Subject: Tender for ward delivery robots

We buy for a group of public hospitals and are preparing a tender for self-driving delivery robots. Each has a locked cabinet, takes medicines, specimens, infusion bags and instrument sets from store to ward, rides the lifts and charges itself. Porters now lose much of each shift to these trips. We expect to call off 300 a year.

A robot carries 300 kg. It needs three levels, each for a box 400 x 300 mm and 170 mm high, with up to 20 kg on each of the upper two. It works 7 hours on a charge, travels at 0.8 m/s or faster, and is ready again after 3 hours. Our routes have 5% ramps, 10 mm sills and wet floors. It must turn round in a corridor 1.5 m wide. In any steering position it may be 1,250 mm long, 750 mm wide and 1,250 mm high, and it may weigh 200 kg empty.

Patients share these corridors. Fully loaded, it must stop from full speed within 0.5 m, and it must also stop if it touches someone. Empty, it must not tip under a sideways push of 150 N at a height of 1 m, as in IEC 60601-1.

Our wall docks stay. Each has two sprung 24 V contact bars, 30 mm wide and 10 mm high, centred 112 and 148 mm above the floor and standing 50 mm out.

Bids are scored on price and upkeep. We aim at €16,000 a robot, with at most €50,000 for tooling. Our own technicians must be able to change wheels and battery with hand tools. With a flat battery, staff must still be able to open the cabinet, and two people to clear the robot from a corridor. Every surface they touch is wiped daily with disinfectant.

# The design

**Loads on the corridor floor**

1. **Size for 475 kg gross.** That is 300 kg of cargo and an allowance of 175 kg. I estimate the robot at 173 kg: 159 kg by the volumes of its parts, 12 kg of ballast against tipping and 2 kg of cables. The cargo's centre lies 219 mm ahead of the rear axle on a 610 mm wheelbase, so the nose takes 2,943 x 219/610 = 1,060 N of it. With an estimated 440 N on each front tyre empty, each carries 970 N laden; the ballast, just ahead of the rear axle, adds under 1% to that. Each rear wheel carries about 140 kg and is rated for 250.

2. **The ramp sets continuous pull.** The slope takes 475 x 9.81 x 0.05 = 233 N, acceleration at 0.3 m/s² takes 143 N, and rolling at 2% takes 93 N: about 470 N.

**Steering without a steering motor**

3. **Two driven wheels sit in a unit that swivels under the nose, with two fixed wheels behind.** Driven wheels at mid-length with four corner casters would turn in less space, but six wheels share uneven floors badly. A single steered drive wheel needs a steering motor with its own gear, and puts 1,940 N on one tyre. My unit steers by running its wheels at different speeds. At rated torque that gives 373 N x 0.425 m = 159 N m, against about 0.7 x 1,940 N x 0.011 m = 15 N m of tyre scrub. The price aim favours this layout: two identical drives and no steering gear.

4. **The swivel turns 90° each way.** Crosswise, the unit turns the robot about its rear axle. The farthest front corner is then 0.90 m from that centre and the tail 0.32 m, which makes 1.22 m. The unit's own corner reaches 0.36 m to the side as it swings, so turning round takes up to 1.26 m of corridor.

5. **Right-angle reducers fit the motors between the wheels.** The wheels' inner faces are 380 mm apart. End to end, two 138 mm motors and two 46 mm bearing housings leave 12 mm for arms and reducers. The motors therefore point backward. Each gives 1.27 x 25 x 0.9 = 28.6 N m at the wheel, taken as 28, or 750 N of pull for the pair. The peak is 55 N m a wheel, 1,470 N in all, within the reducers' 60 N m.

6. **Separate bearings carry the vehicle.** The tyre's centre overhangs the outer 6205 bearing by 35 mm on a 28 mm span: 970 x 63/28 = 2,180 N on that bearing. The reducer only supplies torque.

**Sills and sideways pushes**

7. **Each driven wheel has a sprung arm.** It moves 4° each way on a 150 mm arm, or 10 mm at the wheel, to keep both tyres down over sills.

8. **Three rollers catch a heel.** With the unit crosswise the wheels give a narrow base. Two rollers 170 mm ahead of the swivel and one 229 mm behind run clear of the floor until the robot heels. They cost sill clearance: 4.5 mm lower, the front pair would have an estimated 9 mm under it when laden, and graze a 10 mm sill. It has 13 mm. Higher rollers let the robot heel further, so two steel bars of 6 kg each lie low beside the battery.

**Stopping for people**

9. **A safety scanner stops the robot before contact, and a bumper on contact.** At 2 m/s² with 0.08 s delay, it stops in 0.94²/4 + 0.08 x 0.94 = 0.30 m. The bumper slides 30 mm and its switches open after 2 mm. I estimate that a stop from the creep speed of 0.15 m/s uses 20 mm of that stroke. A pressure-sensitive edge guards the tail. Four drop sensors watch for stairs.

**A cabinet that wipes clean**

10. **Stainless 304 lines the cabinet; powder-coated aluminium covers its sides and back.** Steel skins of the same thickness would weigh nearly three times as much. Two shelves make three levels with at least 198 mm clear for the boxes, behind an opening 482 mm wide.

11. **A welded frame of S235 tube carries the load.** With the cargo spread evenly, each of the two 40 x 40 x 4 mm main tubes sees (1,060 x 0.391 - 736 x 0.287)/2 = about 100 N m, or 16 MPa, where the steel yields at 235.

12. **The electric latch's striker is the cam of a key lock.** The key swings the striker off the bolt when there is no power. I lay the latch out for an 850 N pull on the door.

**Large covers on a small tooling budget**

13. **Tower, roof, bumper and drive covers are vacuum-formed ABS, 3 mm thick.** Injection moulds for parts this large would not fit €50,000 or pay back at 300 a year. Forming needs draft, so these covers have 3° sides. Their openings are routed or drilled afterwards.

**Power, dock and moving cables**

14. **A 50 Ah lithium iron phosphate pack lies low between the rear wheels.** Its eight cells in series give 25.6 V, so between 95% and 20% it holds 25.6 x 50 x 0.75 = 960 Wh. At an estimated 132 W that lasts 7.3 hours.

15. **Two charging pads, 80 x 24 mm, match the dock's bars.** They allow 20 mm of sideways error. They lie 36 mm inside the rear safety edge, so bars standing 50 mm out reach them first.

16. **Cables for the drive unit run through the swivel's 42 mm bore.** They are tied 182 mm apart along the axis and twist instead of bending round it.

**Bought parts**

Motors with brakes and encoders, reducers, drivers, swivel ring, bearings, rear wheels, battery, scanner, safety relay, computer, cameras, sensors, screen, latch and lock.

**Making**

- Frame tube: sawn, drilled in jigs, welded, coated.
- Ballast: 150 x 30 mm flat bar, sawn, and welded into the battery tray before coating.
- Sheet and plate: laser-cut, and folded where needed. Oversize holes under wide screw heads take up weld error.
- Axles, pins, housings and wheel cores: turned.
- Tyres: rubber cured on their cores.
- Gaskets: die-cut.

**Assembly and service**

1. Weld and coat the frame; add the swivel ring and rear wheels.
2. Fit power tray and battery.
3. Build each arm with wheel, reducer and motor; pin both into the drive unit, and bolt the unit up to the ring.
4. Fit the bulkhead with its electronics, then scanner, tower floor and wiring.
5. Fit side panels, tower covers and roof, then door frame, rear apron, corner trims, lining and door.

For wheel work, turn the unit crosswise, undo four screws and slide its cover off backward; then turn the unit straight ahead again. The battery is unplugged through the hatch in the cargo floor, and slides out behind once the rear apron and its strap screws are undone.

**Check against the brief**

- 300 kg payload: each rear wheel carries 140 kg of its rated 250. The driven tyres have no rating yet, and need one for 970 N from their moulder; to be proved by a load test.
- Three levels of boxes: room is met, 198 mm clear for 170, on shelves of 476 x 540 mm for 400 x 300; 20 kg on a shelf is to be tested.
- Size: met. At the worst steering angles it is 1,092 mm long and 670 mm wide, without the contact edges still to come; it is 1,090 mm high. The limits are 1,250, 750 and 1,250 mm.
- 200 kg empty: 173 kg estimated, with ballast; to be weighed.
- Turning in 1.5 m: met, 1.26 m. The contact edges, up to 75 mm at each end of that sweep, make it 1.41 m at most.
- 0.8 m/s: met, 3,000/25 = 120 rpm on 150 mm wheels, 0.94 m/s.
- Lifts: not shown. The router has a door radio, but I need your lifts' car sizes and controls to work out the fit and the link.
- 5% ramp: pull is met, 750 N against 470 N; wet grip to be tested.
- 10 mm sills: laden, the front rollers have an estimated 9 + 4.5 - 0.2 = 13 mm under them, where 0.2 mm is what the ballast sinks the nose on its springs; to be tested. Starting with the rear wheels against such a step takes over 2,720 x 43.6/90 = 1,320 N, a grip above 0.68, so on a wet floor it must cross at a slant, one rear wheel at a time, which halves that grip to 0.34; to be tested wet. Stopped square against a step, the robot backs off and comes at it aslant.
- Stop within 0.5 m: 0.30 m calculated. It needs 950/1,940 = 0.49 grip on the level and (950 + 233)/1,940 = 0.61 down a 5% ramp, less what braking gains by loading the nose; to be tested wet. Where a floor gives less, it needs a grippier tyre or a slower descent.
- Stop on touch: to be tested at the bumper and the rear edge; **missed** at the flanks, the tower and the drive unit's tail, whose corner swings out 60 mm past the flank; none of them has a contact sensor. Above creep speed it relies on the scanner, which sees nobody close beside the cabinet, because its recess ends the view about 20° behind square. Its speed in turns must therefore be worked out together with the missing edges. Pressure-sensitive edges must cover all three, within the 750 mm width. They are still to be worked out: the drive unit's tail swings past the battery tray with 18 mm to spare, less than the 20 mm that a stop from creep speed uses, and on the tower the edges must leave scanner, cameras and sonars their view.
- 150 N push: to be tested. With the unit crosswise it first heels onto the rollers. With lower rollers and no ballast, I estimate tipping at 175 N for 160 kg. The front rollers, 4.5 mm higher and 123 mm outside the line over which it first heels, let it lean 4.5/123 = 0.037 rad further. With the centre of gravity an estimated 0.4 m up, that costs 1,570 x 0.4 x 0.037 = 23 N and would leave 152 N. The ballast lies 0.16 m inside the line over which it tips, and adds 118 x 0.16 = 19 N, which makes 171 N.
- 7 hours: 7.3 estimated with a new pack; to be tested. Once the pack has lost 4% of its capacity it falls short, so a larger one must be worked out before release; 15 A can refill one of up to 60 Ah in 3 hours.
- 3-hour charge: 37.5 Ah at 15 A is 2.5 hours; to be tested.
- Docks: heights met, with pads centred at 112 and 148 mm; reach met, as the bars stand out 50 mm and the pads lie 36 mm deep; that they give 15 A at the battery's charging voltage is to be confirmed. If they give only 24 V, a 25.6 V pack needs a step-up charger behind the pads. To put in 37.5 Ah within 3 hours at 28 V, with an estimated 90% efficiency, that charger draws 12.5 x 28/(24 x 0.9) = 16.2 A from the bars, which is then to be confirmed instead.
- Disinfectant: ABS and the acrylic of windows and lights to be tested for cracking; **missed** at the door gasket, whose open-cell foam soaks up liquid. It must become a closed-skinned profile, still soft enough for the latch.
- Hand-tool service: **missed** for the wheels; to be tested for the battery. Both come off with hand tools, but a wheel change also needs a jack, and the frame has no marked jacking point. Jacking pads must be welded under the drive unit and the tail, so that the robot cannot slip off. Their places are still to be worked out together with the jack: the bumper's lip is 66 mm and the battery tray 75 mm above the floor, no more than a low trolley jack needs. A pair of chocks comes with each robot, and holds the rear wheels before the nose is lifted, because only the driven wheels have brakes. Before either end is lifted, a pin must lock the unit straight ahead, because only tyres on the floor hold the swivel; it needs a place that a hand can reach under the tower.
- Flat battery: the key opens the door. Hand levers release the brakes, and a strap through two eyes tows and steers. A push alone does not straighten the unit; to be tested with two people.
- Price and tooling: not costed; both must be added up against €16,000 and €50,000 before release. Formed covers, laser-cut sheet and steering without a third motor serve both.

The model that follows does not have the contact edges, jacking pads, swivel pin, closed-skinned door gasket and larger battery yet. I hold back its release until they are in. Your docks' voltage decides on the charger.

design.py (build123d, millimetres) builds the pieces and their assembly, and ends with product, the parts list, where each made piece names the folder of its shop programs. Its other words: bodies: what moves as one, the first standing still; joins: how the copies of a body hold; joints: a tree, each at 0 in the pose drawn; stops: copies that meet at the end of a range; couples: gears, screws, belts and cables; followers: pushed along until they touch; rolls: how it runs on the floor; springs: their two ends; order: each copy with the way it comes from, and how far; show: about six seconds of the product at work; along: threaded on before the wire is fixed; carries: the load of its use; yearly: how many are made in a year; spec: the ratings, loads, sizes and flows of such a product; drives: what moves each axis; tools: tool points with their payload; unit: two parts of one bought reducer or screw; harnesses: wires and cables with their ends, holds and runs, cut to length. Part 1 of 5:

FILE: design.py
"""Hospital delivery robot: a control tower and a locked cabinet on two trailing wheels, pulled by a two-wheeled drive unit that swivels under the tower."""
import math
from functools import cache

from build123d import *


# ---- Outside
HALF, TOP, FRONT, REAR = 300, 1090, -284, 640
SKIRT, FOOT, EAVES = 185, 80, 1010
WALL, SKIN, GAP = 3, 2, 2
DRAFT = 3  # on the sides of the formed covers
FACE_R, CORNER_R, SHOULDER_R, REAR_R, LEDGE_R = 1100, 70, 28, 40, 12
DECK_SLOPE = 8
PANEL_Y, PANEL_LOW, PANEL_HIGH, PANEL_GAP = -185, 405, 950, 3
BAND_FRONT, BAND_TOP, BAND_BACK = -272, 364, -116  # the band's face, its shelf's height at y = 0, and the shelf's rear edge
SEAM_LOW, SEAM_Y = 210, -148  # the slanted seam between shell and band
SLIT, SLIT_Z = (372, 26), 802
RING, RING_WIDTH, RING_Z, RING_T = (224, 88), 14, 606, 10
DOCK_SLOT, DOCK_Z = (70, 14), 434
BAND_SLOT, BAND_SLOT_Z = (94, 14), 254
WINDOW_LAP = 12
LIDAR_Y, LIDAR_Z = -222, 312
LIDAR_SLOT, LIDAR_SLOT_Y = (76, 146), -182  # open behind the lidar, so that the band slides off
SONAR_X, SONAR_Y, SONAR_Z, SONAR_PITCH, SONAR_D, SONAR_HOLE = 120, -160, 207, 24, 13, 14.5
SCREEN, SCREEN_Y, SCREEN_LAP = (296, 138), -176, 7
SCREEN_SEAL, SCREEN_SQUEEZE, SCREEN_DEPTH, CLAMP_REACH, CLAMP_PITCH = 2, 0.6, 22, 28, 120
CUP_X, CUP_Y, CUP_D, CUP_SEAT, CUP_DEPTH = 202, -152, 72, 60, 12
BUTTON_HOLE = 22.3  # IEC 60947-5-1
ARCH_Y, ARCH_FOOT_Y = 255, 335  # the raised cut-out in which the drive unit swings
TRIM_Y, TRIM_HIGH, TRIM_LOW, SILL, LENS_H = 510, 945, 345, 246, 38
SIDE_END = REAR - REAR_R
BUFFER_Z, BUFFER_H, BUFFER_DEPTH, BUFFER_HALF = 205, 56, 50, 270
BUFFER_SCREW_X, BUFFER_PORT_X = (-225, -75, 75, 225), 185
RIB_T, RIB_Y, LOOM_X, SEAL_T, SEAL_W = 6, (160, 310, 460), -190, 3, 14  # under the roof
DECK_END_Y, DECK_RIB_Y, DECK_RIB_H = -16, -104, 50  # under the control deck
LAND_LAP, LAND_SIDE = 15, 8  # behind the front panel's seam

# ---- Drive unit, about its swivel axis
STEER, STEER_RANGE, SWIVEL_Y = -46, 90, -90
COVER_HALF, COVER_FRONT, COVER_BACK, COVER_LOW, COVER_TOP = 254, -203, 268, 62, 175
NOSE_Z, NOSE_Y = 140, -72
COVER_SEAM, COVER_HOLE, COVER_SCREW_Y, COVER_SCREW_Z = -46, 90, (95, 208), 136
BUMPER_HALF, BUMPER_FRONT, BUMPER_BACK, BUMPER_R, BUMPER_CORNER = 262, -227, -94, 1000, 48  # pressed home, it still leads the tower's face
BUMPER_LOW, BUMPER_LIP, BUMPER_TOP, BUMPER_LEDGE, BUMPER_TRAVEL = 66, 86, 130, 37, 30
WING_X, WING_Y, WING_R, WING_DEPTH = 252, -118, 10, 6  # the ledge is cut away where it would meet the tyres
NOSE_LOW, NOSE_SLOPE = BUMPER_TOP + GAP, math.degrees(math.atan2(COVER_TOP - NOSE_Z, NOSE_Y - COVER_FRONT))
WHEEL_D, CORE_D, WHEEL_W, WHEEL_X = 150, 126, 45, 190
AXLE_Z = WHEEL_D / 2
AXLE_D, AXLE_IN, AXLE_END, HUB_END, SPIGOT_D, WASHER_T, LOCK_T = 25, 62, 220, 222, 20, 5, 2
ARM_X, ARM_T, ARM_L, ARM_SWING, PILOT_D = 132, 10, 150, 4, 46
ARM_OUT = ARM_X + ARM_T
BEARING_D, BEARING_W, BEARING_GAP = 52, 15, 13  # 6205
BEARING_SPAN = 2 * BEARING_W + BEARING_GAP
FLANGE_D, FLANGE_T, FLANGE_PCD = 92, 10, 78
MOTOR_X, MOTOR_Y, MOTOR_SIDE, MOTOR_PCD, MOTOR_PILOT, MOTOR_SHAFT, MOTOR_KEY = 88, 95, 60, 70, 50, 14, 5  # 60 mm servo flange
STATOR_L, BRAKE_L, ENCODER_L, GEARCASE = 82, 32, 24, 72
SLEEVE_D, SLEEVE_L, BUSH_D, BUSH_RIM, PIN_D, LUG_T, END_PLAY = 36, 80, 24, 2, 20, 10, 0.5
LUG_X = (ARM_X - BUSH_RIM - END_PLAY - LUG_T, ARM_X + SLEEVE_L + BUSH_RIM + END_PLAY)
LUG_DROP = 22
SPRING_X, SPRING_Y, SPRING_D, SPRING_WIRE, SPRING_PRELOAD, SEAT_T, PAD_T, STEM_D = 167, 84, 40, 8, 6, 8, 3, 12
GUIDE_D = 22
SPRING_TRAVEL = round((ARM_L - SPRING_Y + GUIDE_D / 2) * math.tan(math.radians(ARM_SWING)), 1)
DECK_T = 8
DECK_TOP = COVER_TOP - WALL
DECK_LOW = DECK_TOP - DECK_T
SPRING_L = DECK_LOW - AXLE_Z - SEAT_T / 2
RELEASE_L, RELEASE_SWING, CAM_SIDE = 150, 15, 16
NOSE_T, NOSE_HALF, NOSE_FRONT, NOSE_BACK, KEEL_X, KEEL_T, NOSE_BLOCK_AT = 4, 204, -153, -62, 44, 6, (100, -125)
NOSE_TOP = BUMPER_TOP - WALL - GAP
NOSE_UNDER = NOSE_TOP - NOSE_T
CARRIER_Y, CARRIER_Z, CARRIER_HALF, CARRIER_T = -183, 100, 190, 15
ROD_X, ROD_Y, ROD_D, GUIDE_L, GUIDE_POCKET, EYE_SIDE, EYE_L, EYE_REACH = 135, -179, 8, 60, 22, 15, 29, 21
ROD_Z, GUIDE_Y = CARRIER_Z - (CARRIER_T + EYE_SIDE) / 2, ROD_Y + BUMPER_TRAVEL
SWITCH_X, SWITCH_Y, SWITCH_BODY = 70, -123, (18, 54, 36)
DROP_X, DROP_Y, DROP_TILT, DROP_EYE, DROP_T, DROP_W, DROP_BEAM = 180, -134, 28, 28, 3, 46, 14
ROLLER_D, ROLLER_W, ROLLER_BORE, NOSE_ROLLER_Y, TAIL_ROLLER_Y, ROLLER_LIFT = 50, 20, 10, -170, 229, (25.5, 20)
NOSE_ROLLER_Z, TAIL_ROLLER_Z = (lift + ROLLER_D / 2 for lift in ROLLER_LIFT)
LEG_T, LEG_END, TOW_EYE_Y, TOW_EYE_D = 8, 15, -135, 16
DRIVER_X, DRIVER_Y, DRIVER = 88, 35, (56, 100, 26)
SLEW_BORE, SLEW_D, SLEW_H, SLEW_Z, SLEW_INNER_PCD, SLEW_OUTER_PCD = 55, 120, 15, 187, 65, 105  # RU85
HUB_BORE, HUB_SPIGOT, HUB_TOP, PEG_R, PEG_D, PEG_L = 42, 48, 224, 82, 16, 22
ANCHOR_H, MOUNT_H = (26, 110), 5

# ---- Frame and cabinet
TUBE, TUBE_WALL, SPINE, SPINE_WALL, CROSS_H = 25, 2, 40, 4, 50
SPINE_X, SPINE_FRONT, SPINE_END, PLATE_Z, PLATE_T = 185, -195, 462, 200, 10
SPINE_Z = PLATE_Z + PLATE_T
CROSS_Z = SPINE_Z + SPINE
FLOOR_Z, CEILING_Z = CROSS_Z + CROSS_H, EAVES - TUBE
OUTER_X = HALF - SKIN
POST_X, INNER_X = OUTER_X - TUBE / 2, OUTER_X - TUBE
FRAME_FRONT, FRAME_REAR = SKIN + TUBE / 2, SIDE_END - TUBE / 2
FRAME_MID = (FRAME_FRONT + FRAME_REAR) / 2
LINER_POST_Y = (2 * FRAME_MID - TRIM_Y, TRIM_Y)
FRONT_POST_Z, REAR_POST_Z = 200, 100
FRONT_STUD_Z, REAR_STUD_Z, RAIL_STUD_Y = (345, 650), (195, 345, 575, 920), (-160, 160)
FRAME_SCREW_X, LINER_SCREW_X, LINER_SCREW_OFF = (-235, -80, 80, 235), (-115, 115), 3.5
POST_SCREW_Z, JAMB_SCREW_Z = (520, 780), (320, 515, 745, 960)
FLOAT_D, STUD_HOLE = 7.5, 9.5  # holes that take up the welded frame's 1 mm each way
LINER_HOLE = 7  # under the captive washer of an M4 screw: a pair takes up 3 mm each way between two welded tubes
FLOOR_T, LINER_T, LINER_Z, SHELF_Z, SHELF_HALF, SHELF_L, SHELF_SCREW = 3, 1, (345, 955), (530, 760), 238, 540, (228, 220)
HATCH, HATCH_Y, HATCH_LAP, HATCH_SEAL, HATCH_SQUEEZE = (356, 236), 163, (24, 12), 1, 0.2
HATCH_SPAN, HATCH_BAYS = HATCH[0] + 30, 5  # between its end screws
BEARER_X, BEARER_L = 213, FRAME_MID - FRAME_FRONT - TUBE
REAR_X, REAR_AXLE_Y, REAR_WHEEL_D, REAR_CASTER_H, REAR_HOLES = 220, 520, 200, 250, (60, 80)
DOOR_HALF, DOOR_LOW, DOOR_HIGH, DOOR_Y, DOOR_SWING, OPENING_HALF, GASKET_T = 255, 250, 1006, 606, 110, 241, 6
HINGE_X, HINGE_Y, HINGE_Z, HINGE_PITCH, HINGE_HALF, HINGE_T, LEAF_X = 262, 647, (400, 630, 860), 50, 40, 5, 234
HINGE_BAR, HINGE_GAP, BOND = (50, 8, 700), 2.5, 0.15
LATCH_X, LATCH_Y, LATCH_THROW, BOLT, HANDLE_Z, HANDLE_PITCH = -190, 578, 7, (8, 10), 820, 128
KEY_DROP, KEY_D, KEY_FLATS, KEY_SQUARE, KEY_TURN, STRIKER_T = 30, 19, 16, 7, 90, 6
LOCK_PLATE, LOCK_PITCH, LOCK_ACCESS = (70, 46), 54, 34
KEY_L = REAR - LATCH_Y + BOLT[0] / 2
BLOCK, BLOCK_X, BLOCK_Z = 20, 256, (470, 930)
PILLAR_X, PILLAR_Z, PILLAR_L, PILLAR_AF = 212, (450, 900), 230, 17
BAND_SCREW_X, BAND_SCREW_Y = 270, (-58, -84)

# ---- Electrics
BATTERY, BATTERY_Y, TRAY_Z, TRAY_HALF, TRAY_T = (200, 270, 165), 430, 75, 140, 3
STRAP_X, STRAP_FOOT, STRAP_W, APRON_SCREW_X, APRON_SCREW_Z = 118, 128, 60, 158, (105, 160)
BALLAST, BALLAST_Y, BALLAST_Z = (30, 170, 150), 435, 90
PAD_Z, PAD_PITCH, PAD_BLOCK, PAD, PAD_SINK = 130, 36, (130, 72, 12), (80, 24, 4), 2.1
PAD_SLEEVE, PAD_WASHER, PAD_SPRING, TERMINAL_T = (4.3, 8, 10), (4.3, 12, 1), (4.3, 9, 1), 1  # bore, diameter and length
REAR_SONAR_X, REAR_DOCK_X, REAR_STOP_Z, KEY_SWITCH_X = 182, -100, 1036, -100
POWER_BOARD, POWER_AT = (150, 110), (0, 105)
MAIN_BOARD, MAIN_AT = (220, 130), (-50, 640)
LIGHT_BOARD, LIGHT_PITCH = (236, 100), 120
BOARD_T, BOARD_EDGE, STANDOFF = 1.6, 5, 10
RAIL_X, RAIL_Z, RAIL_L = -100, 890, 170
COMPUTER, COMPUTER_AT, ROUTER, ROUTER_AT, EAR = (130, 180, 55), (165, 680), (84, 74, 25), (120, 890), 13
CAMERA, CAMERA_Y, CAMERA_PITCH = (90, 25, 25), -250, 45
VENT_X, VENT_Y, VENT_PITCH, GROMMET_X, GROMMET_Y, GROMMET_D = 122, -204, 50, (-170, -60, 60, 170), -42, 46
STAND_Y = -238
LOOKOUT_Y, LOOKOUT_TILT, LOOKOUT_EYE, LOOKOUT_SLOT = -190, 35, 24, 36
ISOLATOR_X, ISOLATOR_Y, TRAY_WING = 250, 234, 38

CLEARANCE = {3: 3.4, 4: 4.5, 5: 5.5, 6: 6.6, 8: 9, 10: 11}
CLINCH, RIVET, ACCESS_D = {4: (5.4, 7.9), 5: (6.4, 8.7)}, {4: (6, 10.5), 5: (7, 11.5)}, 14  # hole and head; hole and length; a driver's way
PITCH = {3: 0.5, 4: 0.7, 5: 0.8, 6: 1, 8: 1.25, 10: 1.5}
PLUGS = {"SB50": (35.5, 16, 15), "XT90": (21, 10, 10), "XT60": (15.5, 8.2, 8), "MR60": (19, 8, 8), "RJ45": (13.5, 13, 13), "USB-A": (16, 8, 12), "USB-C": (12, 6.5, 6.5),
         "M12 4": (15, 9), "M12 8": (15, 9), "pluggable 5.08 2": (10.2, 15, 8), **{f"pluggable 3.81 {n}": (3.81 * n + 0.8, 11, 6) for n in (2, 3, 9, 10, 16)},
         **{f"JST PH {n}": (2 * n + 1.8, 4.5, 4.5) for n in (2, 3, 4, 5)}, **{f"Micro-Fit 2x{n}": (3 * max(n, 2) + 0.9, 6.9, 6) for n in (1, 2, 3, 4, 6)}}
SIDES, HANDS = (1, -1), {1: "left", 2: "right"}
X, Y, Z = Vector(1, 0, 0), Vector(0, 1, 0), Vector(0, 0, 1)
ON = (Align.CENTER, Align.CENTER, Align.MIN)
UNDER = (Align.CENTER, Align.CENTER, Align.MAX)
CUT = Mode.SUBTRACT


def tan(degrees):
    return math.tan(math.radians(degrees))


def at(x, y, z, way=Z, row=None):
    """A place whose own z points along way, and whose own x along row."""
    return Plane((x, y, z), x_dir=row or (Y if abs(way.X) > 0.9 else X), z_dir=way).location


def grid(dx, dy, z=0):
    """The corners of a rectangle, or the ends of a line if one size is 0."""
    return [Pos(x, y, z) for x in sorted({-dx / 2, dx / 2}) for y in sorted({-dy / 2, dy / 2})]


def circle_of(pcd, count, z=0):
    return [Rot(0, 0, (k + 0.5) * 360 / count) * Pos(pcd / 2, 0, z) for k in range(count)]


def each(frames, places):
    return [frame * place for frame in frames for place in places]


def lifted(places, z):
    return each(places, [Pos(0, 0, z)])


def behind(screws, grip):
    """The places of the screws' nuts."""
    return each(screws, [at(0, 0, -grip, -Z)])


def seen_from(frame, places):
    return each([frame.inverse()], places)


def holes(places, d, depth, above=0):
    """Holes that go in at each place, against its z."""
    with Locations(*lifted(places, above)):
        Cylinder(d / 2, depth + above, align=UNDER, mode=CUT)


def countersinks(places, d, depth):
    """Seats of ISO 10642 screws."""
    with Locations(*places):
        CounterSinkHole(CLEARANCE[d] / 2, 1.12 * d, depth, 90)


def block(x, y, z, mode=Mode.ADD):
    """A box between pairs of limits."""
    with Locations(tuple(sum(v) / 2 for v in (x, y, z))):
        Box(*(abs(b - a) for a, b in (x, y, z)), mode=mode)


def disc(d, z0, z1, place=Pos(), mode=Mode.ADD):
    with Locations(place * Pos(0, 0, z0)):
        Cylinder(d / 2, z1 - z0, align=ON, mode=mode)


def outline(*corners):
    """A face through corners (u, v) or (u, v, radius)."""
    turn = sum(a[0] * b[1] - b[0] * a[1] for a, b in zip(corners, corners[1:] + corners[:1]))
    with BuildSketch(mode=Mode.PRIVATE) as s:
        Polygon(*[c[:2] for c in corners[::1 if turn > 0 else -1]], align=None)
        for u, v, r in (c for c in corners if len(c) > 2):
            fillet(s.vertices().sort_by_distance((u, v, 0))[0], r)
    return s.sketch


def folded(points, t, r=None):
    """The section of a folded sheet: the metal lies left of the points, bent on an inside radius r."""
    r = r or t
    path = [Vector(p) for p in points]
    normals = [Z.cross(b - a).normalized() for a, b in zip(path, path[1:])]
    near, far = [], []
    for p, a, b in zip(path, normals[:1] + normals, normals + normals[-1:]):
        q, turn = p + (a + b) * (t / (1 + a.dot(b))), a.cross(b).Z
        radii = [(r + t,), (r,)][::1 if turn > 0 else -1] if abs(turn) > 1e-6 else [(), ()]
        near.append((p.X, p.Y, *radii[0]))
        far.append((q.X, q.Y, *radii[1]))
    return outline(*near, *far[::-1])


def turned(profile):
    """The half section of a round piece, from (radius, z) corners."""
    return Plane.XZ * outline(*profile)


def bowed(half, front, back, face_r, corner_r, inset=0, draft=0, back_r=0):
    """The plan of a cover: a bowed face between two round corners."""
    with BuildSketch(mode=Mode.PRIVATE) as s:
        Polygon(*[(k * (half - inset + y * tan(draft)), y) for k, y in ((1, front - 10), (1, back - inset), (-1, back - inset), (-1, front - 10))], align=None)
        with Locations(Location((0, front + face_r), 90)):
            Circle(face_r - inset, mode=Mode.INTERSECT)
        fillet(s.vertices().group_by(Axis.Y)[0], corner_r - inset)
        if back_r:
            fillet(s.vertices().group_by(Axis.Y)[-1], back_r - inset)
    return s.sketch


def box_section(w, h, wall):
    with BuildSketch(mode=Mode.PRIVATE) as s:
        RectangleRounded(w, h, 1.5 * wall)
        RectangleRounded(w - 2 * wall, h - 2 * wall, 0.5 * wall, mode=CUT)
    return s.sketch


def on_face(front, x, z, inset):
    """A place on the tower's bowed face, looking outward."""
    return Pos(0, front + FACE_R, z) * Rot(0, 0, math.degrees(math.asin(x / (FACE_R - inset)))) * at(0, inset - FACE_R, 0, -Y)


def on_flank(s, y, z, inset):
    """A place on the tower's side, looking outward."""
    return Pos(s * (HALF - inset + y * tan(DRAFT)), y, z) * Rot(0, 0, -s * DRAFT) * at(0, 0, 0, X * s)


def trim_plane(y):
    """The plane in which the tower's left side is trimmed while it lies on its right; its axes are y and z, true at y."""
    return Plane(Pos(HALF + y * tan(DRAFT), y, 0) * Rot(0, 0, DRAFT) * Pos(0, -y, 0) * Plane.YZ.location)


def seam_z(y):
    return SEAM_LOW + (PANEL_LOW - SEAM_LOW) * y / SEAM_Y


def slant_z(y):
    """The lower edge of the corner trim."""
    return TRIM_LOW + (SILL - TRIM_LOW) * (y - TRIM_Y) / (SIDE_END - 4 - TRIM_Y)


def cover_side(z, inset=0):
    return COVER_HALF - inset - (z - COVER_LOW) * tan(DRAFT)


def hex_socket(flats, top, depth):
    r = flats / math.sqrt(3)
    extrude(Pos(0, 0, top) * outline(*[(r * math.cos(k * math.pi / 3), r * math.sin(k * math.pi / 3)) for k in range(6)]), -depth, mode=CUT)


def sockets(ports):
    """The mouth of each port, to the size of its plug, round its contact carrier."""
    for plug, place in ports.values():
        *across, depth = PLUGS[plug]
        with Locations(place):
            if len(across) == 1:
                Cylinder(across[0] / 2 + 0.2, depth, align=UNDER, mode=CUT)
            else:
                Box(across[0] + 0.4, across[1] + 0.4, depth, align=UNDER, mode=CUT)
            if min(across) > 5:
                Box(across[0] / 2, across[-1] / 4, depth, align=UNDER)


def case(size, low, ports, taps=(), radius=2):
    """The case of a bought unit, with its sockets and tapped holes."""
    with BuildPart(mode=Mode.PRIVATE) as p:
        with BuildSketch(Plane.XY.offset(low)):
            RectangleRounded(*size[:2], radius)
        extrude(amount=size[2])
        sockets(ports)
        for tapped in taps:
            holes(*tapped)
    return p.part


# ---- Places on the covers
FLIP, OUTWARD = Rot(180, 0, 0), [Rot(0, 0, 0), Rot(0, 0, 180)]
UNIT = Pos(0, SWIVEL_Y, 0) * Rot(0, 0, STEER)
DECK = Pos(0, 0, TOP) * Rot(DECK_SLOPE, 0, 0)
LEDGE = Pos(0, 0, BAND_TOP) * Rot(DRAFT, 0, 0)
SCREEN_SEAT = DECK * Pos(0, SCREEN_Y)
SCREEN_AT = SCREEN_SEAT * Pos(0, 0, SCREEN_SEAL - SCREEN_SQUEEZE)
CUPS = [DECK * Pos(s * CUP_X, CUP_Y) for s in SIDES]
RING_AT = at(0, FRONT + RING_T - 0.5, RING_Z, -Y)
FRONT_SONARS = [on_face(BAND_FRONT, s * SONAR_X, SONAR_Z, WALL + 0.2) for s in SIDES]
SIDE_SONARS = [on_flank(s, SONAR_Y, SONAR_Z, WALL) * Rot(0, 0, 90 - 90 * s) for s in SIDES]
REAR_SONARS = [at(s * REAR_SONAR_X, REAR - SKIN, PAD_Z, Y, Z) for s in SIDES]
REAR_STOP = Pos(0, REAR - (REAR_STOP_Z - EAVES) * tan(DRAFT), REAR_STOP_Z) * Rot(DRAFT, 0, 0) * at(0, 0, 0, Y, -X)
KEY_SWITCH_AT = Pos(KEY_SWITCH_X, 0) * REAR_STOP
PADS_AT = at(0, REAR, PAD_Z, Y, -X)
PADS = each([PADS_AT], grid(0, PAD_PITCH, PAD_BLOCK[2] - PAD_SINK))
PAD_BLOCK_SCREWS = each([PADS_AT * FLIP], grid(PAD_BLOCK[0] - 20, 0, SKIN))
BUFFER_AT, BUFFER_HOLES = Pos(0, REAR, BUFFER_Z), [at(x, 0, 0, -Y) for x in BUFFER_SCREW_X]
BUFFER_PORTS = {"io": ("JST PH 2", at(BUFFER_PORT_X, 0, 0, -Y))}
BUFFER_SCREWS = lifted(each([BUFFER_AT], BUFFER_HOLES), SKIN)
APRON_SCREWS = [at(s * APRON_SCREW_X, REAR, z, Y) for s in SIDES for z in APRON_SCREW_Z]
LEAF_SCREWS = [at(LEAF_X, REAR + HINGE_T, z + k * HINGE_PITCH / 2, Y) for z in HINGE_Z for k in SIDES]
HANDLE_AT = at(LATCH_X, REAR, HANDLE_Z, Y)
HANDLE_SCREWS = each([HANDLE_AT * FLIP], grid(0, HANDLE_PITCH, SKIN))

DOOR_AT = at(0, REAR, (DOOR_LOW + DOOR_HIGH) / 2, -Y)
COVER_LUGS = [Pos(0, y) * turn for turn in OUTWARD for y in COVER_SCREW_Y]
LUG_SCREW = Pos(cover_side(COVER_SCREW_Z), 0, COVER_SCREW_Z) * Rot(0, 90 - DRAFT, 0)
COVER_SCREWS = each(COVER_LUGS, [LUG_SCREW])
NOSE_BLOCK_R = COVER_FRONT + BUMPER_R - NOSE_BLOCK_AT[1]
NOSE_BLOCKS = [Pos(0, COVER_FRONT + BUMPER_R, NOSE_TOP) * Rot(0, 0, s * math.degrees(math.asin(NOSE_BLOCK_AT[0] / NOSE_BLOCK_R))) * Pos(0, -NOSE_BLOCK_R) for s in SIDES]

# ---- Places in the drive unit; on an axle, z points outward from the middle and x backward
ARM_SIDES = [Pos(0, 0, AXLE_Z), Pos(0, 0, AXLE_Z) * Rot(0, 180, 0)]
AXLES = each(ARM_SIDES, [at(0, 0, 0, X)])
PIVOTS = each(AXLES, [Pos(ARM_L, 0, 0)])
LUGS = [at(s * (x + LUG_T / 2), ARM_L, AXLE_Z, X) for s in SIDES for x in LUG_X]
MOTORS = [at(s * MOTOR_X, MOTOR_Y, AXLE_Z, -Y) for s in SIDES]
BRAKES, ENCODERS = lifted(MOTORS, -STATOR_L), lifted(MOTORS, -STATOR_L - BRAKE_L)
BEARINGS = each(AXLES, [Pos(0, 0, ARM_OUT), Pos(0, 0, ARM_OUT + BEARING_W + BEARING_GAP)])
SPRINGS = [Pos(s * SPRING_X, SPRING_Y, 0) for s in SIDES]
SEAT_LOW, SEAT_TOP = AXLE_Z - SEAT_T / 2, AXLE_Z + SEAT_T / 2
STEM_LOW, STEM_TOP = SEAT_LOW - SPRING_TRAVEL - PAD_T, SEAT_TOP + SPRING_TRAVEL + PAD_T
BRAKE_CAM = at(0, -30, -BRAKE_L / 2, -Y)
RELEASE = at(CAM_SIDE / 2, 0, 6, X)
BRAKE_CAMS = [brake * BRAKE_CAM * turn for brake, turn in zip(BRAKES, OUTWARD)]
DRIVERS = [Pos(s * DRIVER_X, DRIVER_Y, DECK_LOW - DRIVER[2] / 2) * Rot(0, 90 - 90 * s, 0) for s in SIDES]
DRIVER_HOLES = grid(0, 56)
DRIVER_SCREWS = each([Pos(s * DRIVER_X, DRIVER_Y, DECK_TOP) for s in SIDES], DRIVER_HOLES)
RODS = [at(s * ROD_X, ROD_Y, ROD_Z, Y) for s in SIDES]
EYE_PINS = [at(s * ROD_X, ROD_Y - EYE_REACH, CARRIER_Z - CARRIER_T / 2, -Z) for s in SIDES]
TAIL_LEG_AT = Pos(-(LEG_T + ROLLER_W) / 2, 0)
ROLLERS = {"left roller": at(KEEL_X + LEG_T / 2, NOSE_ROLLER_Y, NOSE_ROLLER_Z, X), "right roller": at(-KEEL_X - LEG_T / 2, NOSE_ROLLER_Y, NOSE_ROLLER_Z, -X),
           "tail roller": at(-ROLLER_W / 2, TAIL_ROLLER_Y, TAIL_ROLLER_Z, X)}
GUIDES, GUIDE_HOLES = [Pos(s * ROD_X, GUIDE_Y, NOSE_UNDER) for s in SIDES], each([Pos(0, 32)], grid(20, 0))
SWITCHES, SWITCH_HOLES = [Pos(s * SWITCH_X, SWITCH_Y, NOSE_UNDER) for s in SIDES], grid(0, 28)
DROP_BRACKETS, BRACKET_HOLES = [Pos(s * DROP_X, DROP_Y, NOSE_UNDER) for s in SIDES], each([at(0, -13, -DROP_T, -Z)], grid(28, 0))
DROP_SEAT = Rot(DROP_TILT - 90, 0, 0) * Pos(0, DROP_EYE) * Rot(0, 0, 90)
DROPS, DROP_HOLES = each(DROP_BRACKETS, [DROP_SEAT]), grid(0, 32)
UNIT_ANCHOR, BODY_ANCHOR = Pos(0, 0, DECK_LOW) * Rot(0, 180, 0), Pos(0, SWIVEL_Y, SPINE_Z)
ANCHOR_HOLES = [Pos(14, y, SKIN) for y in (54, 66)]
PEG_ANGLE = STEER_RANGE + 2 * math.degrees(math.asin(PEG_D / 2 / PEG_R))
BODY_PEGS = [Pos(0, SWIVEL_Y, PLATE_Z) * Rot(0, 0, s * PEG_ANGLE) * Pos(0, PEG_R) for s in SIDES]
KEYS = [(6, 40, 3.5, 95, SPIGOT_D), (8, 22, 4, 204, AXLE_D)]  # DIN 6885: width, length, depth, place, shaft

# ---- Places on the frame
CROSS_Y = (FRAME_FRONT, FRAME_MID, FRAME_REAR)
CROSS_MID, TOP_MID, SILL_MID = CROSS_Z + CROSS_H / 2, EAVES - TUBE / 2, FLOOR_Z + TUBE / 2
SILL_TOP = FLOOR_Z + TUBE
REAR_CASTERS = [Pos(s * REAR_X, REAR_AXLE_Y, REAR_CASTER_H) for s in SIDES]
SLEW_SCREWS = each([Pos(0, SWIVEL_Y, SLEW_Z + 5.5) * FLIP], circle_of(SLEW_OUTER_PCD, 8))
READ_HEAD, HEAD_HOLES = Pos(0, SWIVEL_Y - 41, SPINE_Z), each([Pos(0, -24)], grid(28, 0, 4))
BULKHEAD_SCREWS = [at(x, 0, z, -Y) for x in FRAME_SCREW_X for z in (CROSS_MID, TOP_MID)] + [at(s * POST_X, 0, z, -Y) for s in SIDES for z in POST_SCREW_Z]
JAMB_SCREWS = [at(s * POST_X, SIDE_END + SKIN, z, Y) for s in SIDES for z in JAMB_SCREW_Z] + [at(x, SIDE_END + SKIN, CROSS_MID, Y) for x in FRAME_SCREW_X[1:3]]
HINGES = [Pos(HINGE_X, HINGE_Y, z) for z in HINGE_Z]
HINGE_SCREWS = [at(POST_X, SIDE_END + SKIN + 4, z + k * HINGE_PITCH / 2, Y) for z in HINGE_Z for k in SIDES]
PANEL_STUDS = [(FRAME_FRONT, z) for z in FRONT_STUD_Z] + [(FRAME_REAR, REAR_STUD_Z[0])] + [(FRAME_MID + y, z) for y in RAIL_STUD_Y for z in (SILL_MID, TOP_MID)]
TRIM_STUDS = [(FRAME_REAR, z) for z in REAR_STUD_Z[1:]]
STUDS = [at(s * OUTER_X, y, z, X * -s) for spots in (PANEL_STUDS, TRIM_STUDS) for s in SIDES for y, z in spots]
FLOOR_TOP, CEILING_LOW, LINER_FRONT = FLOOR_Z + FLOOR_T, CEILING_Z - LINER_T, 8
FLOOR_SCREWS = [at(x, y + LINER_SCREW_OFF, FLOOR_TOP + LINER_T * (y == FRAME_FRONT)) for y in CROSS_Y for x in LINER_SCREW_X]
HATCH_EARS = [Pos(HATCH_SPAN * (k / HATCH_BAYS - 0.5), s * HATCH[1] / 2) for s in SIDES for k in range(1, HATCH_BAYS)]
HATCH_AT, HATCH_HOLES = Pos(0, HATCH_Y, FLOOR_TOP + HATCH_SEAL - HATCH_SQUEEZE), grid(HATCH_SPAN, HATCH[1] - 20, FLOOR_T) + grid(HATCH_SPAN, 0, FLOOR_T) + lifted(HATCH_EARS, FLOOR_T)
HATCH_SCREWS = each([HATCH_AT], HATCH_HOLES)
HATCH_NUTS = behind(HATCH_SCREWS, 2 * FLOOR_T + HATCH_SEAL - HATCH_SQUEEZE)
CEILING_SCREWS = [at(x, y + LINER_SCREW_OFF, CEILING_LOW - LINER_T * (y == FRAME_FRONT), -Z) for y in CROSS_Y[::2] for x in LINER_SCREW_X]
WALL_SCREWS = [at(s * (INNER_X - LINER_T), y, z, X * -s) for s in SIDES for y in LINER_POST_Y for z in LINER_Z]
SHELF_RAILS = [Pos(0, FRAME_MID, z) * Rot(0, 0, 90 - 90 * s) * Pos(INNER_X - LINER_T, 0) for s in SIDES for z in SHELF_Z]
RAIL_RISE = 16
WALL_NUT_Z = (*LINER_Z, *(z + RAIL_RISE for z in SHELF_Z))
RAIL_HOLES = [at(-SKIN, y - FRAME_MID, RAIL_RISE, -X) for y in LINER_POST_Y]
SHELVES, SHELF_HOLES = [Pos(0, FRAME_MID, z) for z in SHELF_Z], grid(2 * SHELF_SCREW[0], 2 * SHELF_SCREW[1], 1.5)
LATCH_AT = Pos(LATCH_X, LATCH_Y, CEILING_LOW - 10)
LATCH_SCREWS = [at(LATCH_X + x, FRAME_REAR + LINER_SCREW_OFF, CEILING_LOW - 20, -Z) for x in (52, 12)]
KEY_AT = LATCH_AT * at(0, REAR - LATCH_Y, -KEY_DROP, Y, -X)
LOCK_PLATE_AT, LOCK_HOLES = KEY_AT * at(0, 0, DOOR_Y - REAR, -Z), grid(LOCK_PITCH, 0, SKIN)
LOCK_SCREWS = each([LOCK_PLATE_AT], LOCK_HOLES)
LOCK_NUTS = behind(LOCK_SCREWS, SKIN + 1.5)
DOOR_PLUGS = lifted(HANDLE_SCREWS, REAR - SKIN - DOOR_Y)
SKIN_AT = at(0, DOOR_Y, (DOOR_LOW + DOOR_HIGH) / 2, Y)
SHELL_BLOCKS = [at(s * BLOCK_X, 0, z, -Y, X * s) for s in SIDES for z in BLOCK_Z]
ROOF_BLOCKS = [at(s * BLOCK_X, y, EAVES, Z, X * s) for s in SIDES for y in CROSS_Y[::2]]
PILLARS = [at(s * PILLAR_X, 0, z, -Y, X * s) for s in SIDES for z in PILLAR_Z]
LINER_PLUGS = behind(SHELL_BLOCKS + PILLARS, LINER_FRONT + LINER_T)  # the tower's covers are undone from the locked cabinet
BAND_BLOCKS = [Pos(s * BAND_SCREW_X, 0, SPINE_Z + BLOCK / 2) * Rot(0, 90 - 90 * s, 0) for s in SIDES]
BAND_SCREWS = [at(s * BAND_SCREW_X, y, PLATE_Z, -Z) for s in SIDES for y in BAND_SCREW_Y]

# ---- Places of the electrics
BATTERY_AT = Pos(0, BATTERY_Y, TRAY_Z + TRAY_T)
STRAP_SCREWS = each([BATTERY_AT * FLIP], grid(2 * STRAP_X, 40, TRAY_T))  # from below, so that the pack slides out behind with its strap
TRAY_SCREWS = [at(s * SPINE_X, y, SPINE_Z - SKIN, -Z) for s in SIDES for y in (70, 250)]
POWER_BOARD_AT, MAIN_BOARD_AT = Pos(*POWER_AT, SPINE_Z + STANDOFF), at(MAIN_AT[0], -STANDOFF, MAIN_AT[1], -Y)
POWER_HOLES, MAIN_HOLES = (grid(w - 2 * BOARD_EDGE, h - 2 * BOARD_EDGE) + grid(0, h - 2 * BOARD_EDGE) for w, h in (POWER_BOARD, MAIN_BOARD))
BOARD_POSTS = each([POWER_BOARD_AT], POWER_HOLES) + each([MAIN_BOARD_AT], MAIN_HOLES)
LIGHT_AT = RING_AT * Rot(0, 0, 90)
FUSE_AT, FUSE_HOLES = Pos(80, 250, SPINE_Z), grid(66, 0, 4)
CHARGE_FUSE_AT = at(100, REAR - SKIN, PAD_Z, -Y, Z)
CHARGE_FUSE_NUTS = each([CHARGE_FUSE_AT], FUSE_HOLES)
ISOLATOR_AT, ISOLATOR_HOLES = Pos(ISOLATOR_X, ISOLATOR_Y, SPINE_Z) * Rot(0, 0, 90), grid(52, 52, 4)
CONTACTORS, CONTACTOR_HOLES = [Pos(-48, 215, SPINE_Z), Pos(-128, 170, SPINE_Z) * Rot(0, 0, 90)], grid(0, 58, 4)
SWITCHGEAR_SCREWS = each([FUSE_AT], FUSE_HOLES) + each([ISOLATOR_AT], ISOLATOR_HOLES) + each(CONTACTORS, CONTACTOR_HOLES)
RAIL_AT, RAIL_SCREWS = at(RAIL_X, 0, RAIL_Z, -Y), [at(RAIL_X + s * (RAIL_L / 2 - 15), -1, RAIL_Z, -Y) for s in SIDES]
CONVERTERS, RELAY_AT = [RAIL_AT * Pos(x, 0, 7.5) for x in (55, -3)], RAIL_AT * Pos(-55, 0, 7.5)
COMPUTER_ON, COMPUTER_HOLES = at(COMPUTER_AT[0], 0, COMPUTER_AT[1], -Y), grid(COMPUTER[0] + EAR, 100, SKIN)
ROUTER_ON, ROUTER_HOLES = at(ROUTER_AT[0], 0, ROUTER_AT[1], -Y), grid(0, ROUTER[1] + EAR, SKIN)
COMPUTER_SCREWS = each([COMPUTER_ON], COMPUTER_HOLES) + each([ROUTER_ON], ROUTER_HOLES)
CAMERAS, CAMERA_HOLES = [at(0, CAMERA_Y, SLIT_Z, -Y), at(0, STAND_Y, BAND_SLOT_Z, -Y, Z)], each([FLIP], grid(CAMERA_PITCH, 0))
CAMERA_SHELF_AT, CAMERA_SHELF_NUTS = Pos(0, CAMERA_Y / 2, SLIT_Z - 20), [at(s * 35, -SKIN, SLIT_Z, -Y) for s in SIDES]
LIDAR_AT, LIDAR_HOLES = Pos(0, LIDAR_Y, LIDAR_Z), each([Pos(0, 6) * FLIP], grid(44, 0))
STAND_SCREWS = [at(s * 22, -180, SPINE_Z + TRAY_T) for s in SIDES]
TOWER_FLOOR_Z = PANEL_LOW + 2 * SKIN
TOWER_FLOOR_SCREWS = [at(x, -SKIN, TOWER_FLOOR_Z + 48, -Y) for x in (-115, 0, 115)]
BULKHEAD_NUTS = behind(RAIL_SCREWS, 1 + SKIN) + behind(TOWER_FLOOR_SCREWS + COMPUTER_SCREWS, 2 * SKIN)
RECESS_NUTS = [at(x, SEAM_Y - 13, TOWER_FLOOR_Z) for x in (-240, 0, 240)]
FAN_AT, SPEAKER_AT = (Pos(s * VENT_X, VENT_Y, TOWER_FLOOR_Z) for s in (-1, 1))
VENT_HOLES = each([FLIP], grid(VENT_PITCH, VENT_PITCH))
DOCK_AT, DOCK_HOLES = Pos(0, FRONT + 20, TOWER_FLOOR_Z), each([FLIP], grid(40, 0))
DOCK_EYE = DOCK_Z - TOWER_FLOOR_Z
REAR_DOCK_AT = Pos(REAR_DOCK_X, REAR - SKIN - 10, PAD_Z - DOCK_EYE) * OUTWARD[1]
LOOKOUT_BRACKETS, LOOKOUT_HOLES = [Pos(s * DROP_X, LOOKOUT_Y, TOWER_FLOOR_Z) for s in SIDES], each([at(0, 13, 0, -Z)], grid(28, 0))
LOOKOUT_SEAT = Rot(LOOKOUT_TILT - 90, 0, 0) * Pos(0, -LOOKOUT_EYE, DROP_T) * Rot(0, 0, 90)
LOOKOUTS = each(LOOKOUT_BRACKETS, [LOOKOUT_SEAT])
VENT_SCREWS = lifted(each([FAN_AT, SPEAKER_AT], VENT_HOLES) + each([DOCK_AT], DOCK_HOLES) + each(LOOKOUT_BRACKETS, LOOKOUT_HOLES), SKIN)
GROMMETS = [Pos(x, GROMMET_Y, TOWER_FLOOR_Z) for x in GROMMET_X]
CLAMPS = each(OUTWARD, [Pos(SCREEN[0] / 2 - CLAMP_REACH, 0, -SCREEN_DEPTH), *[Pos(s * CLAMP_PITCH / 2, SCREEN[1] / 2 - CLAMP_REACH, -SCREEN_DEPTH) * Rot(0, 0, 90) for s in SIDES]])
CLAMP_HOLES = each([FLIP], grid(0, 60))
STOPS = [CUPS[1] * Pos(0, 0, -CUP_DEPTH), REAR_STOP]
START_AT, READER_AT = CUPS[0] * Pos(0, 0, -CUP_DEPTH), DECK * Pos(120, -62, -WALL)
SONARS = FRONT_SONARS + SIDE_SONARS + REAR_SONARS
INDICATORS = [at(s * OUTER_X, 564, 263, X * s) for s in SIDES]

# ---- Mounts for cable ties, by the copy that carries them; the bundle runs along a mount's own y
TIE_PITCH = 130
TIE_ROW = range(95, 500, TIE_PITCH)
MOUNTS_ON = {
    "Ceiling-1": {f"roof {k}": Pos(LOOM_X, y, CEILING_Z) for k, y in enumerate(TIE_ROW, 1)},
    "Bulkhead-1": {name: at(x, 0, z, -Y) for name, x, z in (
        ("drives", -35, 310), ("unit", -66, 510), ("head", 0, 510), ("head foot", 32, 330), ("lidar", 30, 510), ("left riser", 130, 510), ("right riser", -150, 510),
        ("trunk foot", 62, 310), ("trunk", 72, 510), ("trunk fork", 76, 610), ("trunk top", 68, 750), ("trunk end", 0, 900), ("roof foot", LOOM_X, 740), ("roof waist", LOOM_X, 860), ("roof riser", LOOM_X, 975), ("stop", -232, 780))},
    "Camera shelf-1": {"start": at(55, -100, SLIT_Z, X)},
    "Tower floor-1": {name: Pos(x, -115, TOWER_FLOOR_Z) for name, x in (("fan", -VENT_X), ("dock", -20), ("speaker", VENT_X), ("left lookout", DROP_X), ("right lookout", -DROP_X))},
    "Nose plate-1": {f"{hand} {name}": UNIT * at(s * x, NOSE_BACK - 10, NOSE_UNDER, -Z, Y) for hand, s in zip(HANDS.values(), SIDES) for name, x in (("nose", 35), ("wing", ROD_X))},
    **{f"Spine-{k}": {f"{hand} fork": Pos(s * SPINE_X, -65, CROSS_Z),
                      **{f"{hand} {name}": at(s * (SPINE_X + SPINE / 2), y, SPINE_Z + SPINE / 2, X * s, Z) for name, y in enumerate(TIE_ROW[:-1], 1)},
                      **{name: at(SPINE_X, ISOLATOR_Y + y, CROSS_Z, Z, Y) for name, y in (("isolator in", 13), ("isolator out", -13)) if hand == "left"}}
       for (k, hand), s in zip(HANDS.items(), SIDES)},
    **{f"Caster pad-{k}": {f"{hand} tail": Pos(s * SPINE_X, SPINE_END - 10, REAR_CASTER_H + PLATE_T)} for (k, hand), s in zip(HANDS.items(), SIDES)},
    "Battery tray-1": {f"{hand} heel": at(s * TRAY_HALF, 560, 185, X * s) for hand, s in zip(HANDS.values(), SIDES)},
}
MOUNTS = {name: place for places in MOUNTS_ON.values() for name, place in places.items()}


# ---- Connectors of the boards: kind, and the net on each pin
def loops(name):
    """Two switches in series on both channels, from the safety relay's test pulses."""
    return [[net for channel in "AB" for net in (f"TEST_{channel}", f"{name}_{channel}1", f"{name}_{channel}2")[k:k + 2]] for k in range(2)]


STOP_LOOPS, BUMPER_LOOPS = loops("STOP"), loops("BUMP")


def side_pins(hand, *more):
    return "Micro-Fit", [net for where in ("FRONT", "SIDE", "REAR") for net in ("+5V", "GND", f"{where}_{hand}")] + ["+12V", f"LAMP_{hand}", "+24V", "GND", f"LOOKOUT_{hand}", *more]


def speed_pins(hand):
    return [f"SPEED_{hand}_{track}" for track in ("A", "nA", "B", "nB")]


def driver_pins(hand):
    return ["+24V", "GND", "CAN_H", "CAN_L", "BRAKE_FEED", "RUN", "RELEASE", "RELEASE_RETURN", *speed_pins(hand)]


def nose_pins(k, hand):
    return [*BUMPER_LOOPS[k - 1], "+24V", "GND", f"DROP_{hand}"]


PACK_PINS = ["ENABLE", "RESERVE", "CAN_H", "CAN_L"]
POWER_PINS = {"J1": ("stud", ["BAT"]), "J2": ("stud", ["GND"]), "J3": ("stud", ["BAT"]), "J4": ("stud", ["DRIVE"]),
              "J5": ("XT90", ["GND", "DRIVE_L"]), "J6": ("XT90", ["GND", "DRIVE_R"]),
              "J7": ("Micro-Fit", ["FEED_PC", "FEED_12V", "+24V", "COIL_1", "MIRROR_2", "GND", "GND", "GND", "COIL_2", *PACK_PINS, ""]),
              "J8": ("XH", ["COIL_1", "GND", "+24V", "MIRROR_1"]), "J9": ("XH", ["COIL_2", "GND", "MIRROR_1", "MIRROR_2", ""]), "J10": ("PH", [*PACK_PINS, "GND"])}
MAIN_PINS = {"J1": ("VH", ["+12V", "GND", ""]), "J2": ("Micro-Fit", ["+24V", "COIL_1", "MIRROR_2", "GND", "COIL_2", *PACK_PINS, ""]),
             "J3": ("XH", ["+24V", "GND", "TEST_A", "TEST_B", "STOP_A2", "STOP_B2", "BUMP_A2", "BUMP_B2", "FIELD_A", "FIELD_B", "START", "RUN", "MIRROR_2", "COIL_1", "COIL_2", "BRAKE_FEED"]),
             "J4": ("XH", STOP_LOOPS[0]), "J5": ("XH", ["+24V", "START", "+12V", "START_LAMP", ""]),
             "J6": ("XH", [*STOP_LOOPS[1], "+12V", "BOLT", "DOOR", "GND", "ENABLE", "KEY", "GND", "RELEASE_RETURN", "RESERVE", "RELEASE"]),
             "J7": ("Micro-Fit", driver_pins("L") + driver_pins("R")), "J8": side_pins("L", "EDGE_A", "EDGE_B"), "J9": side_pins("R", "+5V", "GND", "REAR_DOCK", ""),
             "J10": ("PH", ["+5V", "GND", "HEAD_CLOCK", "HEAD_DATA"]), "J11": ("PH", ["+5V", "GND", "DOCK"]),
             "J12": ("XH", ["+12V", "RING"]), "J13": ("PH", ["+12V", "FAN"]), "J14": ("XH", ["+24V", "FIELD_A", "GND", "FIELD_B", "SHORT_FIELD", "LONG_FIELD"]), "J15": ("Micro-Fit", ["+12V", "GND"]),
             "J16": ("XH", ["CAN_H", "CAN_L", "GND"]),
             "J17": ("XH", ["SHORT_FIELD", "LONG_FIELD", "EDGE_A", "EDGE_B", "DROP_L", "DROP_R", "LOOKOUT_L", "LOOKOUT_R", "CAN_H", "CAN_L"]),
             "J18": ("XH", [*speed_pins("L"), "GND", *speed_pins("R")]), "J19": ("PHD", nose_pins(1, "L") + nose_pins(2, "R"))}
LIGHT_PINS = {"J1": MAIN_PINS["J12"]}


# ---- Formed covers
def tower_body(front, top, edge_r, inset=0, low=SKIRT, back=0):
    """The tower's form up to the plane top."""
    with BuildPart(mode=Mode.PRIVATE) as p:
        extrude(Pos(0, 0, low) * bowed(HALF, front, 100, FACE_R, CORNER_R, inset, DRAFT), TOP, dir=Z)
        split(bisect_by=Plane(top).offset(-inset), keep=Keep.BOTTOM)
        fillet(p.faces().sort_by(Axis.Z)[-1].edges().sort_by(Axis.Y)[:-1], edge_r - inset)
        split(bisect_by=Plane.XZ.offset(-back), keep=Keep.TOP)
    return p.part


SHELL_EDGE = [(20, seam_z(20)), (SEAM_Y, PANEL_LOW, 6), (PANEL_Y, PANEL_LOW), (PANEL_Y, PANEL_HIGH, 6), (PANEL_Y - 20, PANEL_HIGH)]
BAND_EDGE, BAND_CUT = [(y, seam_z(y) - GAP) for y in (15, SEAM_Y)], 10


def make_tower_shell():
    with BuildPart() as p:
        add(tower_body(FRONT, DECK, SHOULDER_R))
        add(tower_body(FRONT, DECK, SHOULDER_R, WALL, SKIRT - 10, 10), mode=CUT)
        notch = extrude(trim_plane(PANEL_Y) * outline(*SHELL_EDGE, (PANEL_Y - 20, 0), (20, 0)), 30, both=True, mode=CUT)
        mirror(notch, Plane.YZ, mode=CUT)
        block((-HALF, HALF), (FRONT - 10, PANEL_Y - 12), (0, PANEL_HIGH), CUT)
        with BuildSketch(SCREEN_SEAT):
            RectangleRounded(SCREEN[0] - 2 * SCREEN_LAP, SCREEN[1] - 2 * SCREEN_LAP, 6)
        extrude(amount=5, both=True, mode=CUT)
        holes(CUPS, CUP_SEAT + 0.4, 5, 1)
    return p.part


def deck_rib(y):
    """Stands square to the control deck, and is glued to it and to both flanks."""
    inset, low = WALL + BOND, -WALL - DECK_RIB_H
    flank = lambda z: HALF - inset + (DECK * Pos(0, y, z)).position.Y * tan(DRAFT)
    half = [(flank(low), low), (flank(-inset), -inset, SHOULDER_R - inset)]
    with BuildPart() as p:
        extrude(Plane.XZ * outline(*half, *[(-x, *rest) for x, *rest in half[::-1]]), -RIB_T)
    return p.part


def make_deck_rib():  # carries the screen's uphill edge
    return deck_rib(DECK_RIB_Y)


def make_deck_end():  # carries the deck's rear edge; a lean of 200 N sinks the deck by 2.5 mm
    return deck_rib(DECK_END_Y)


def make_screen_gasket():  # self-adhesive closed-cell sponge, squeezed by 30% under the rim of the glass
    with BuildPart() as p:
        with BuildSketch():
            RectangleRounded(*SCREEN, 6)
            RectangleRounded(*(v - 2 * SCREEN_LAP for v in SCREEN), 6, mode=CUT)
        extrude(amount=SCREEN_SEAL)
    return p.part

def make_front_panel():
    with BuildPart() as p:
        with BuildSketch(Plane.XY.offset(PANEL_LOW)):
            add(bowed(HALF, FRONT, 0, FACE_R, CORNER_R, 0, DRAFT))
            add(bowed(HALF, FRONT, 10, FACE_R, CORNER_R, WALL, DRAFT), mode=CUT)
        extrude(amount=PANEL_HIGH - PANEL_GAP - PANEL_LOW)
        split(bisect_by=Plane.XZ.offset(PANEL_GAP - PANEL_Y), keep=Keep.TOP)
        with BuildSketch(Plane.XZ):
            for size, z, turn in ((SLIT, SLIT_Z, 0), (RING, RING_Z, 90), (DOCK_SLOT, DOCK_Z, 0)):
                with Locations((0, z)):
                    SlotOverall(*size, rotation=turn)
        extrude(amount=10 - FRONT, mode=CUT)
    return p.part


LAND_LOW = TOWER_FLOOR_Z + WALL


def make_panel_land():  # closes the front panel's seam from behind
    with BuildPart() as p:
        with BuildSketch(Plane.XY.offset(LAND_LOW)):
            add(bowed(HALF, FRONT, 0, FACE_R, CORNER_R, WALL, DRAFT))
            add(bowed(HALF, FRONT, 10, FACE_R, CORNER_R, WALL + SKIN, DRAFT), mode=CUT)
        extrude(amount=PANEL_HIGH + LAND_LAP - LAND_LOW)
        split(bisect_by=Plane.XZ.offset(-PANEL_Y - LAND_LAP), keep=Keep.TOP)
        block((-HALF, HALF), (FRONT, PANEL_Y - LAND_SIDE), (0, PANEL_HIGH - LAND_LAP), CUT)
    return p.part


def make_sensor_band():
    with BuildPart() as p:
        add(tower_body(BAND_FRONT, LEDGE, LEDGE_R))
        add(tower_body(BAND_FRONT, LEDGE, LEDGE_R, WALL, SKIRT - 10, 10), mode=CUT)
        side = trim_plane(PANEL_Y)
        with BuildSketch(side):
            add(outline(*BAND_EDGE, (15, PANEL_LOW)))
            with Locations(*each([Pos(SONAR_Y, SONAR_Z)], grid(SONAR_PITCH, 0))):
                Circle(SONAR_HOLE / 2)
        mirror(extrude(amount=22, both=True, mode=CUT), Plane.YZ, mode=CUT)
        block((-HALF, HALF), (BAND_BACK, 10), (BAND_TOP - BAND_CUT, BAND_TOP + 10), CUT)
        with BuildSketch(Pos(0, LIDAR_SLOT_Y, BAND_TOP)):
            RectangleRounded(*LIDAR_SLOT, 6)
        extrude(amount=-20, mode=CUT)
        with BuildSketch(Plane.XZ.offset(-BAND_FRONT)):
            with Locations((0, BAND_SLOT_Z)):
                SlotOverall(*BAND_SLOT, rotation=90)
            with Locations(*each([Pos(s * SONAR_X, SONAR_Z) for s in SIDES], grid(SONAR_PITCH, 0))):
                Circle(SONAR_HOLE / 2)
        extrude(amount=20, both=True, mode=CUT)
    return p.part


def roof_body(inset=0, low=EAVES + 0.5):
    with BuildPart(mode=Mode.PRIVATE) as p:
        for z in (low, TOP - inset):
            lean = inset + (z - EAVES) * tan(DRAFT)
            with BuildSketch(Plane.XY.offset(z)):
                with Locations((0, (REAR - 60) / 2)):
                    RectangleRounded(2 * (HALF - lean), REAR + 60 - 2 * lean, REAR_R - lean)
        loft(ruled=True)
        fillet(p.faces().sort_by(Axis.Z)[-1].edges(), SHOULDER_R - inset)
    return p.part


def make_roof():
    with BuildPart() as p:
        add(roof_body())
        add(roof_body(WALL, EAVES - 10), mode=CUT)
        split(bisect_by=Plane.XZ.offset(-GAP), keep=Keep.BOTTOM)
        holes([REAR_STOP, KEY_SWITCH_AT], BUTTON_HOLE, 5, 1)
    return p.part


def rib_outline():
    """The inside of the roof, less the glue line."""
    inset = WALL + BOND
    half = [(HALF - inset, EAVES), (HALF - inset - (TOP - inset - EAVES) * tan(DRAFT), TOP - inset, SHOULDER_R - inset)]
    return Plane.XZ * outline(*half, *[(-x, *rest) for x, *rest in half[::-1]])


def make_roof_rib():  # stands on the side rails; 200 N in its middle bend it 1.5 mm
    with BuildPart() as p:
        extrude(rib_outline(), -RIB_T)
    return p.part


def make_roof_end():  # carries the roof's front edge and its seal
    with BuildPart() as p:
        extrude(rib_outline(), -RIB_T)
        for x in ((LOOM_X - 14, LOOM_X + 14), *[(s * (BLOCK_X - BLOCK / 2 - 1), s * HALF) for s in SIDES]):
            block(x, (0, RIB_T), (EAVES, EAVES + BLOCK + 1), CUT)
    return p.part
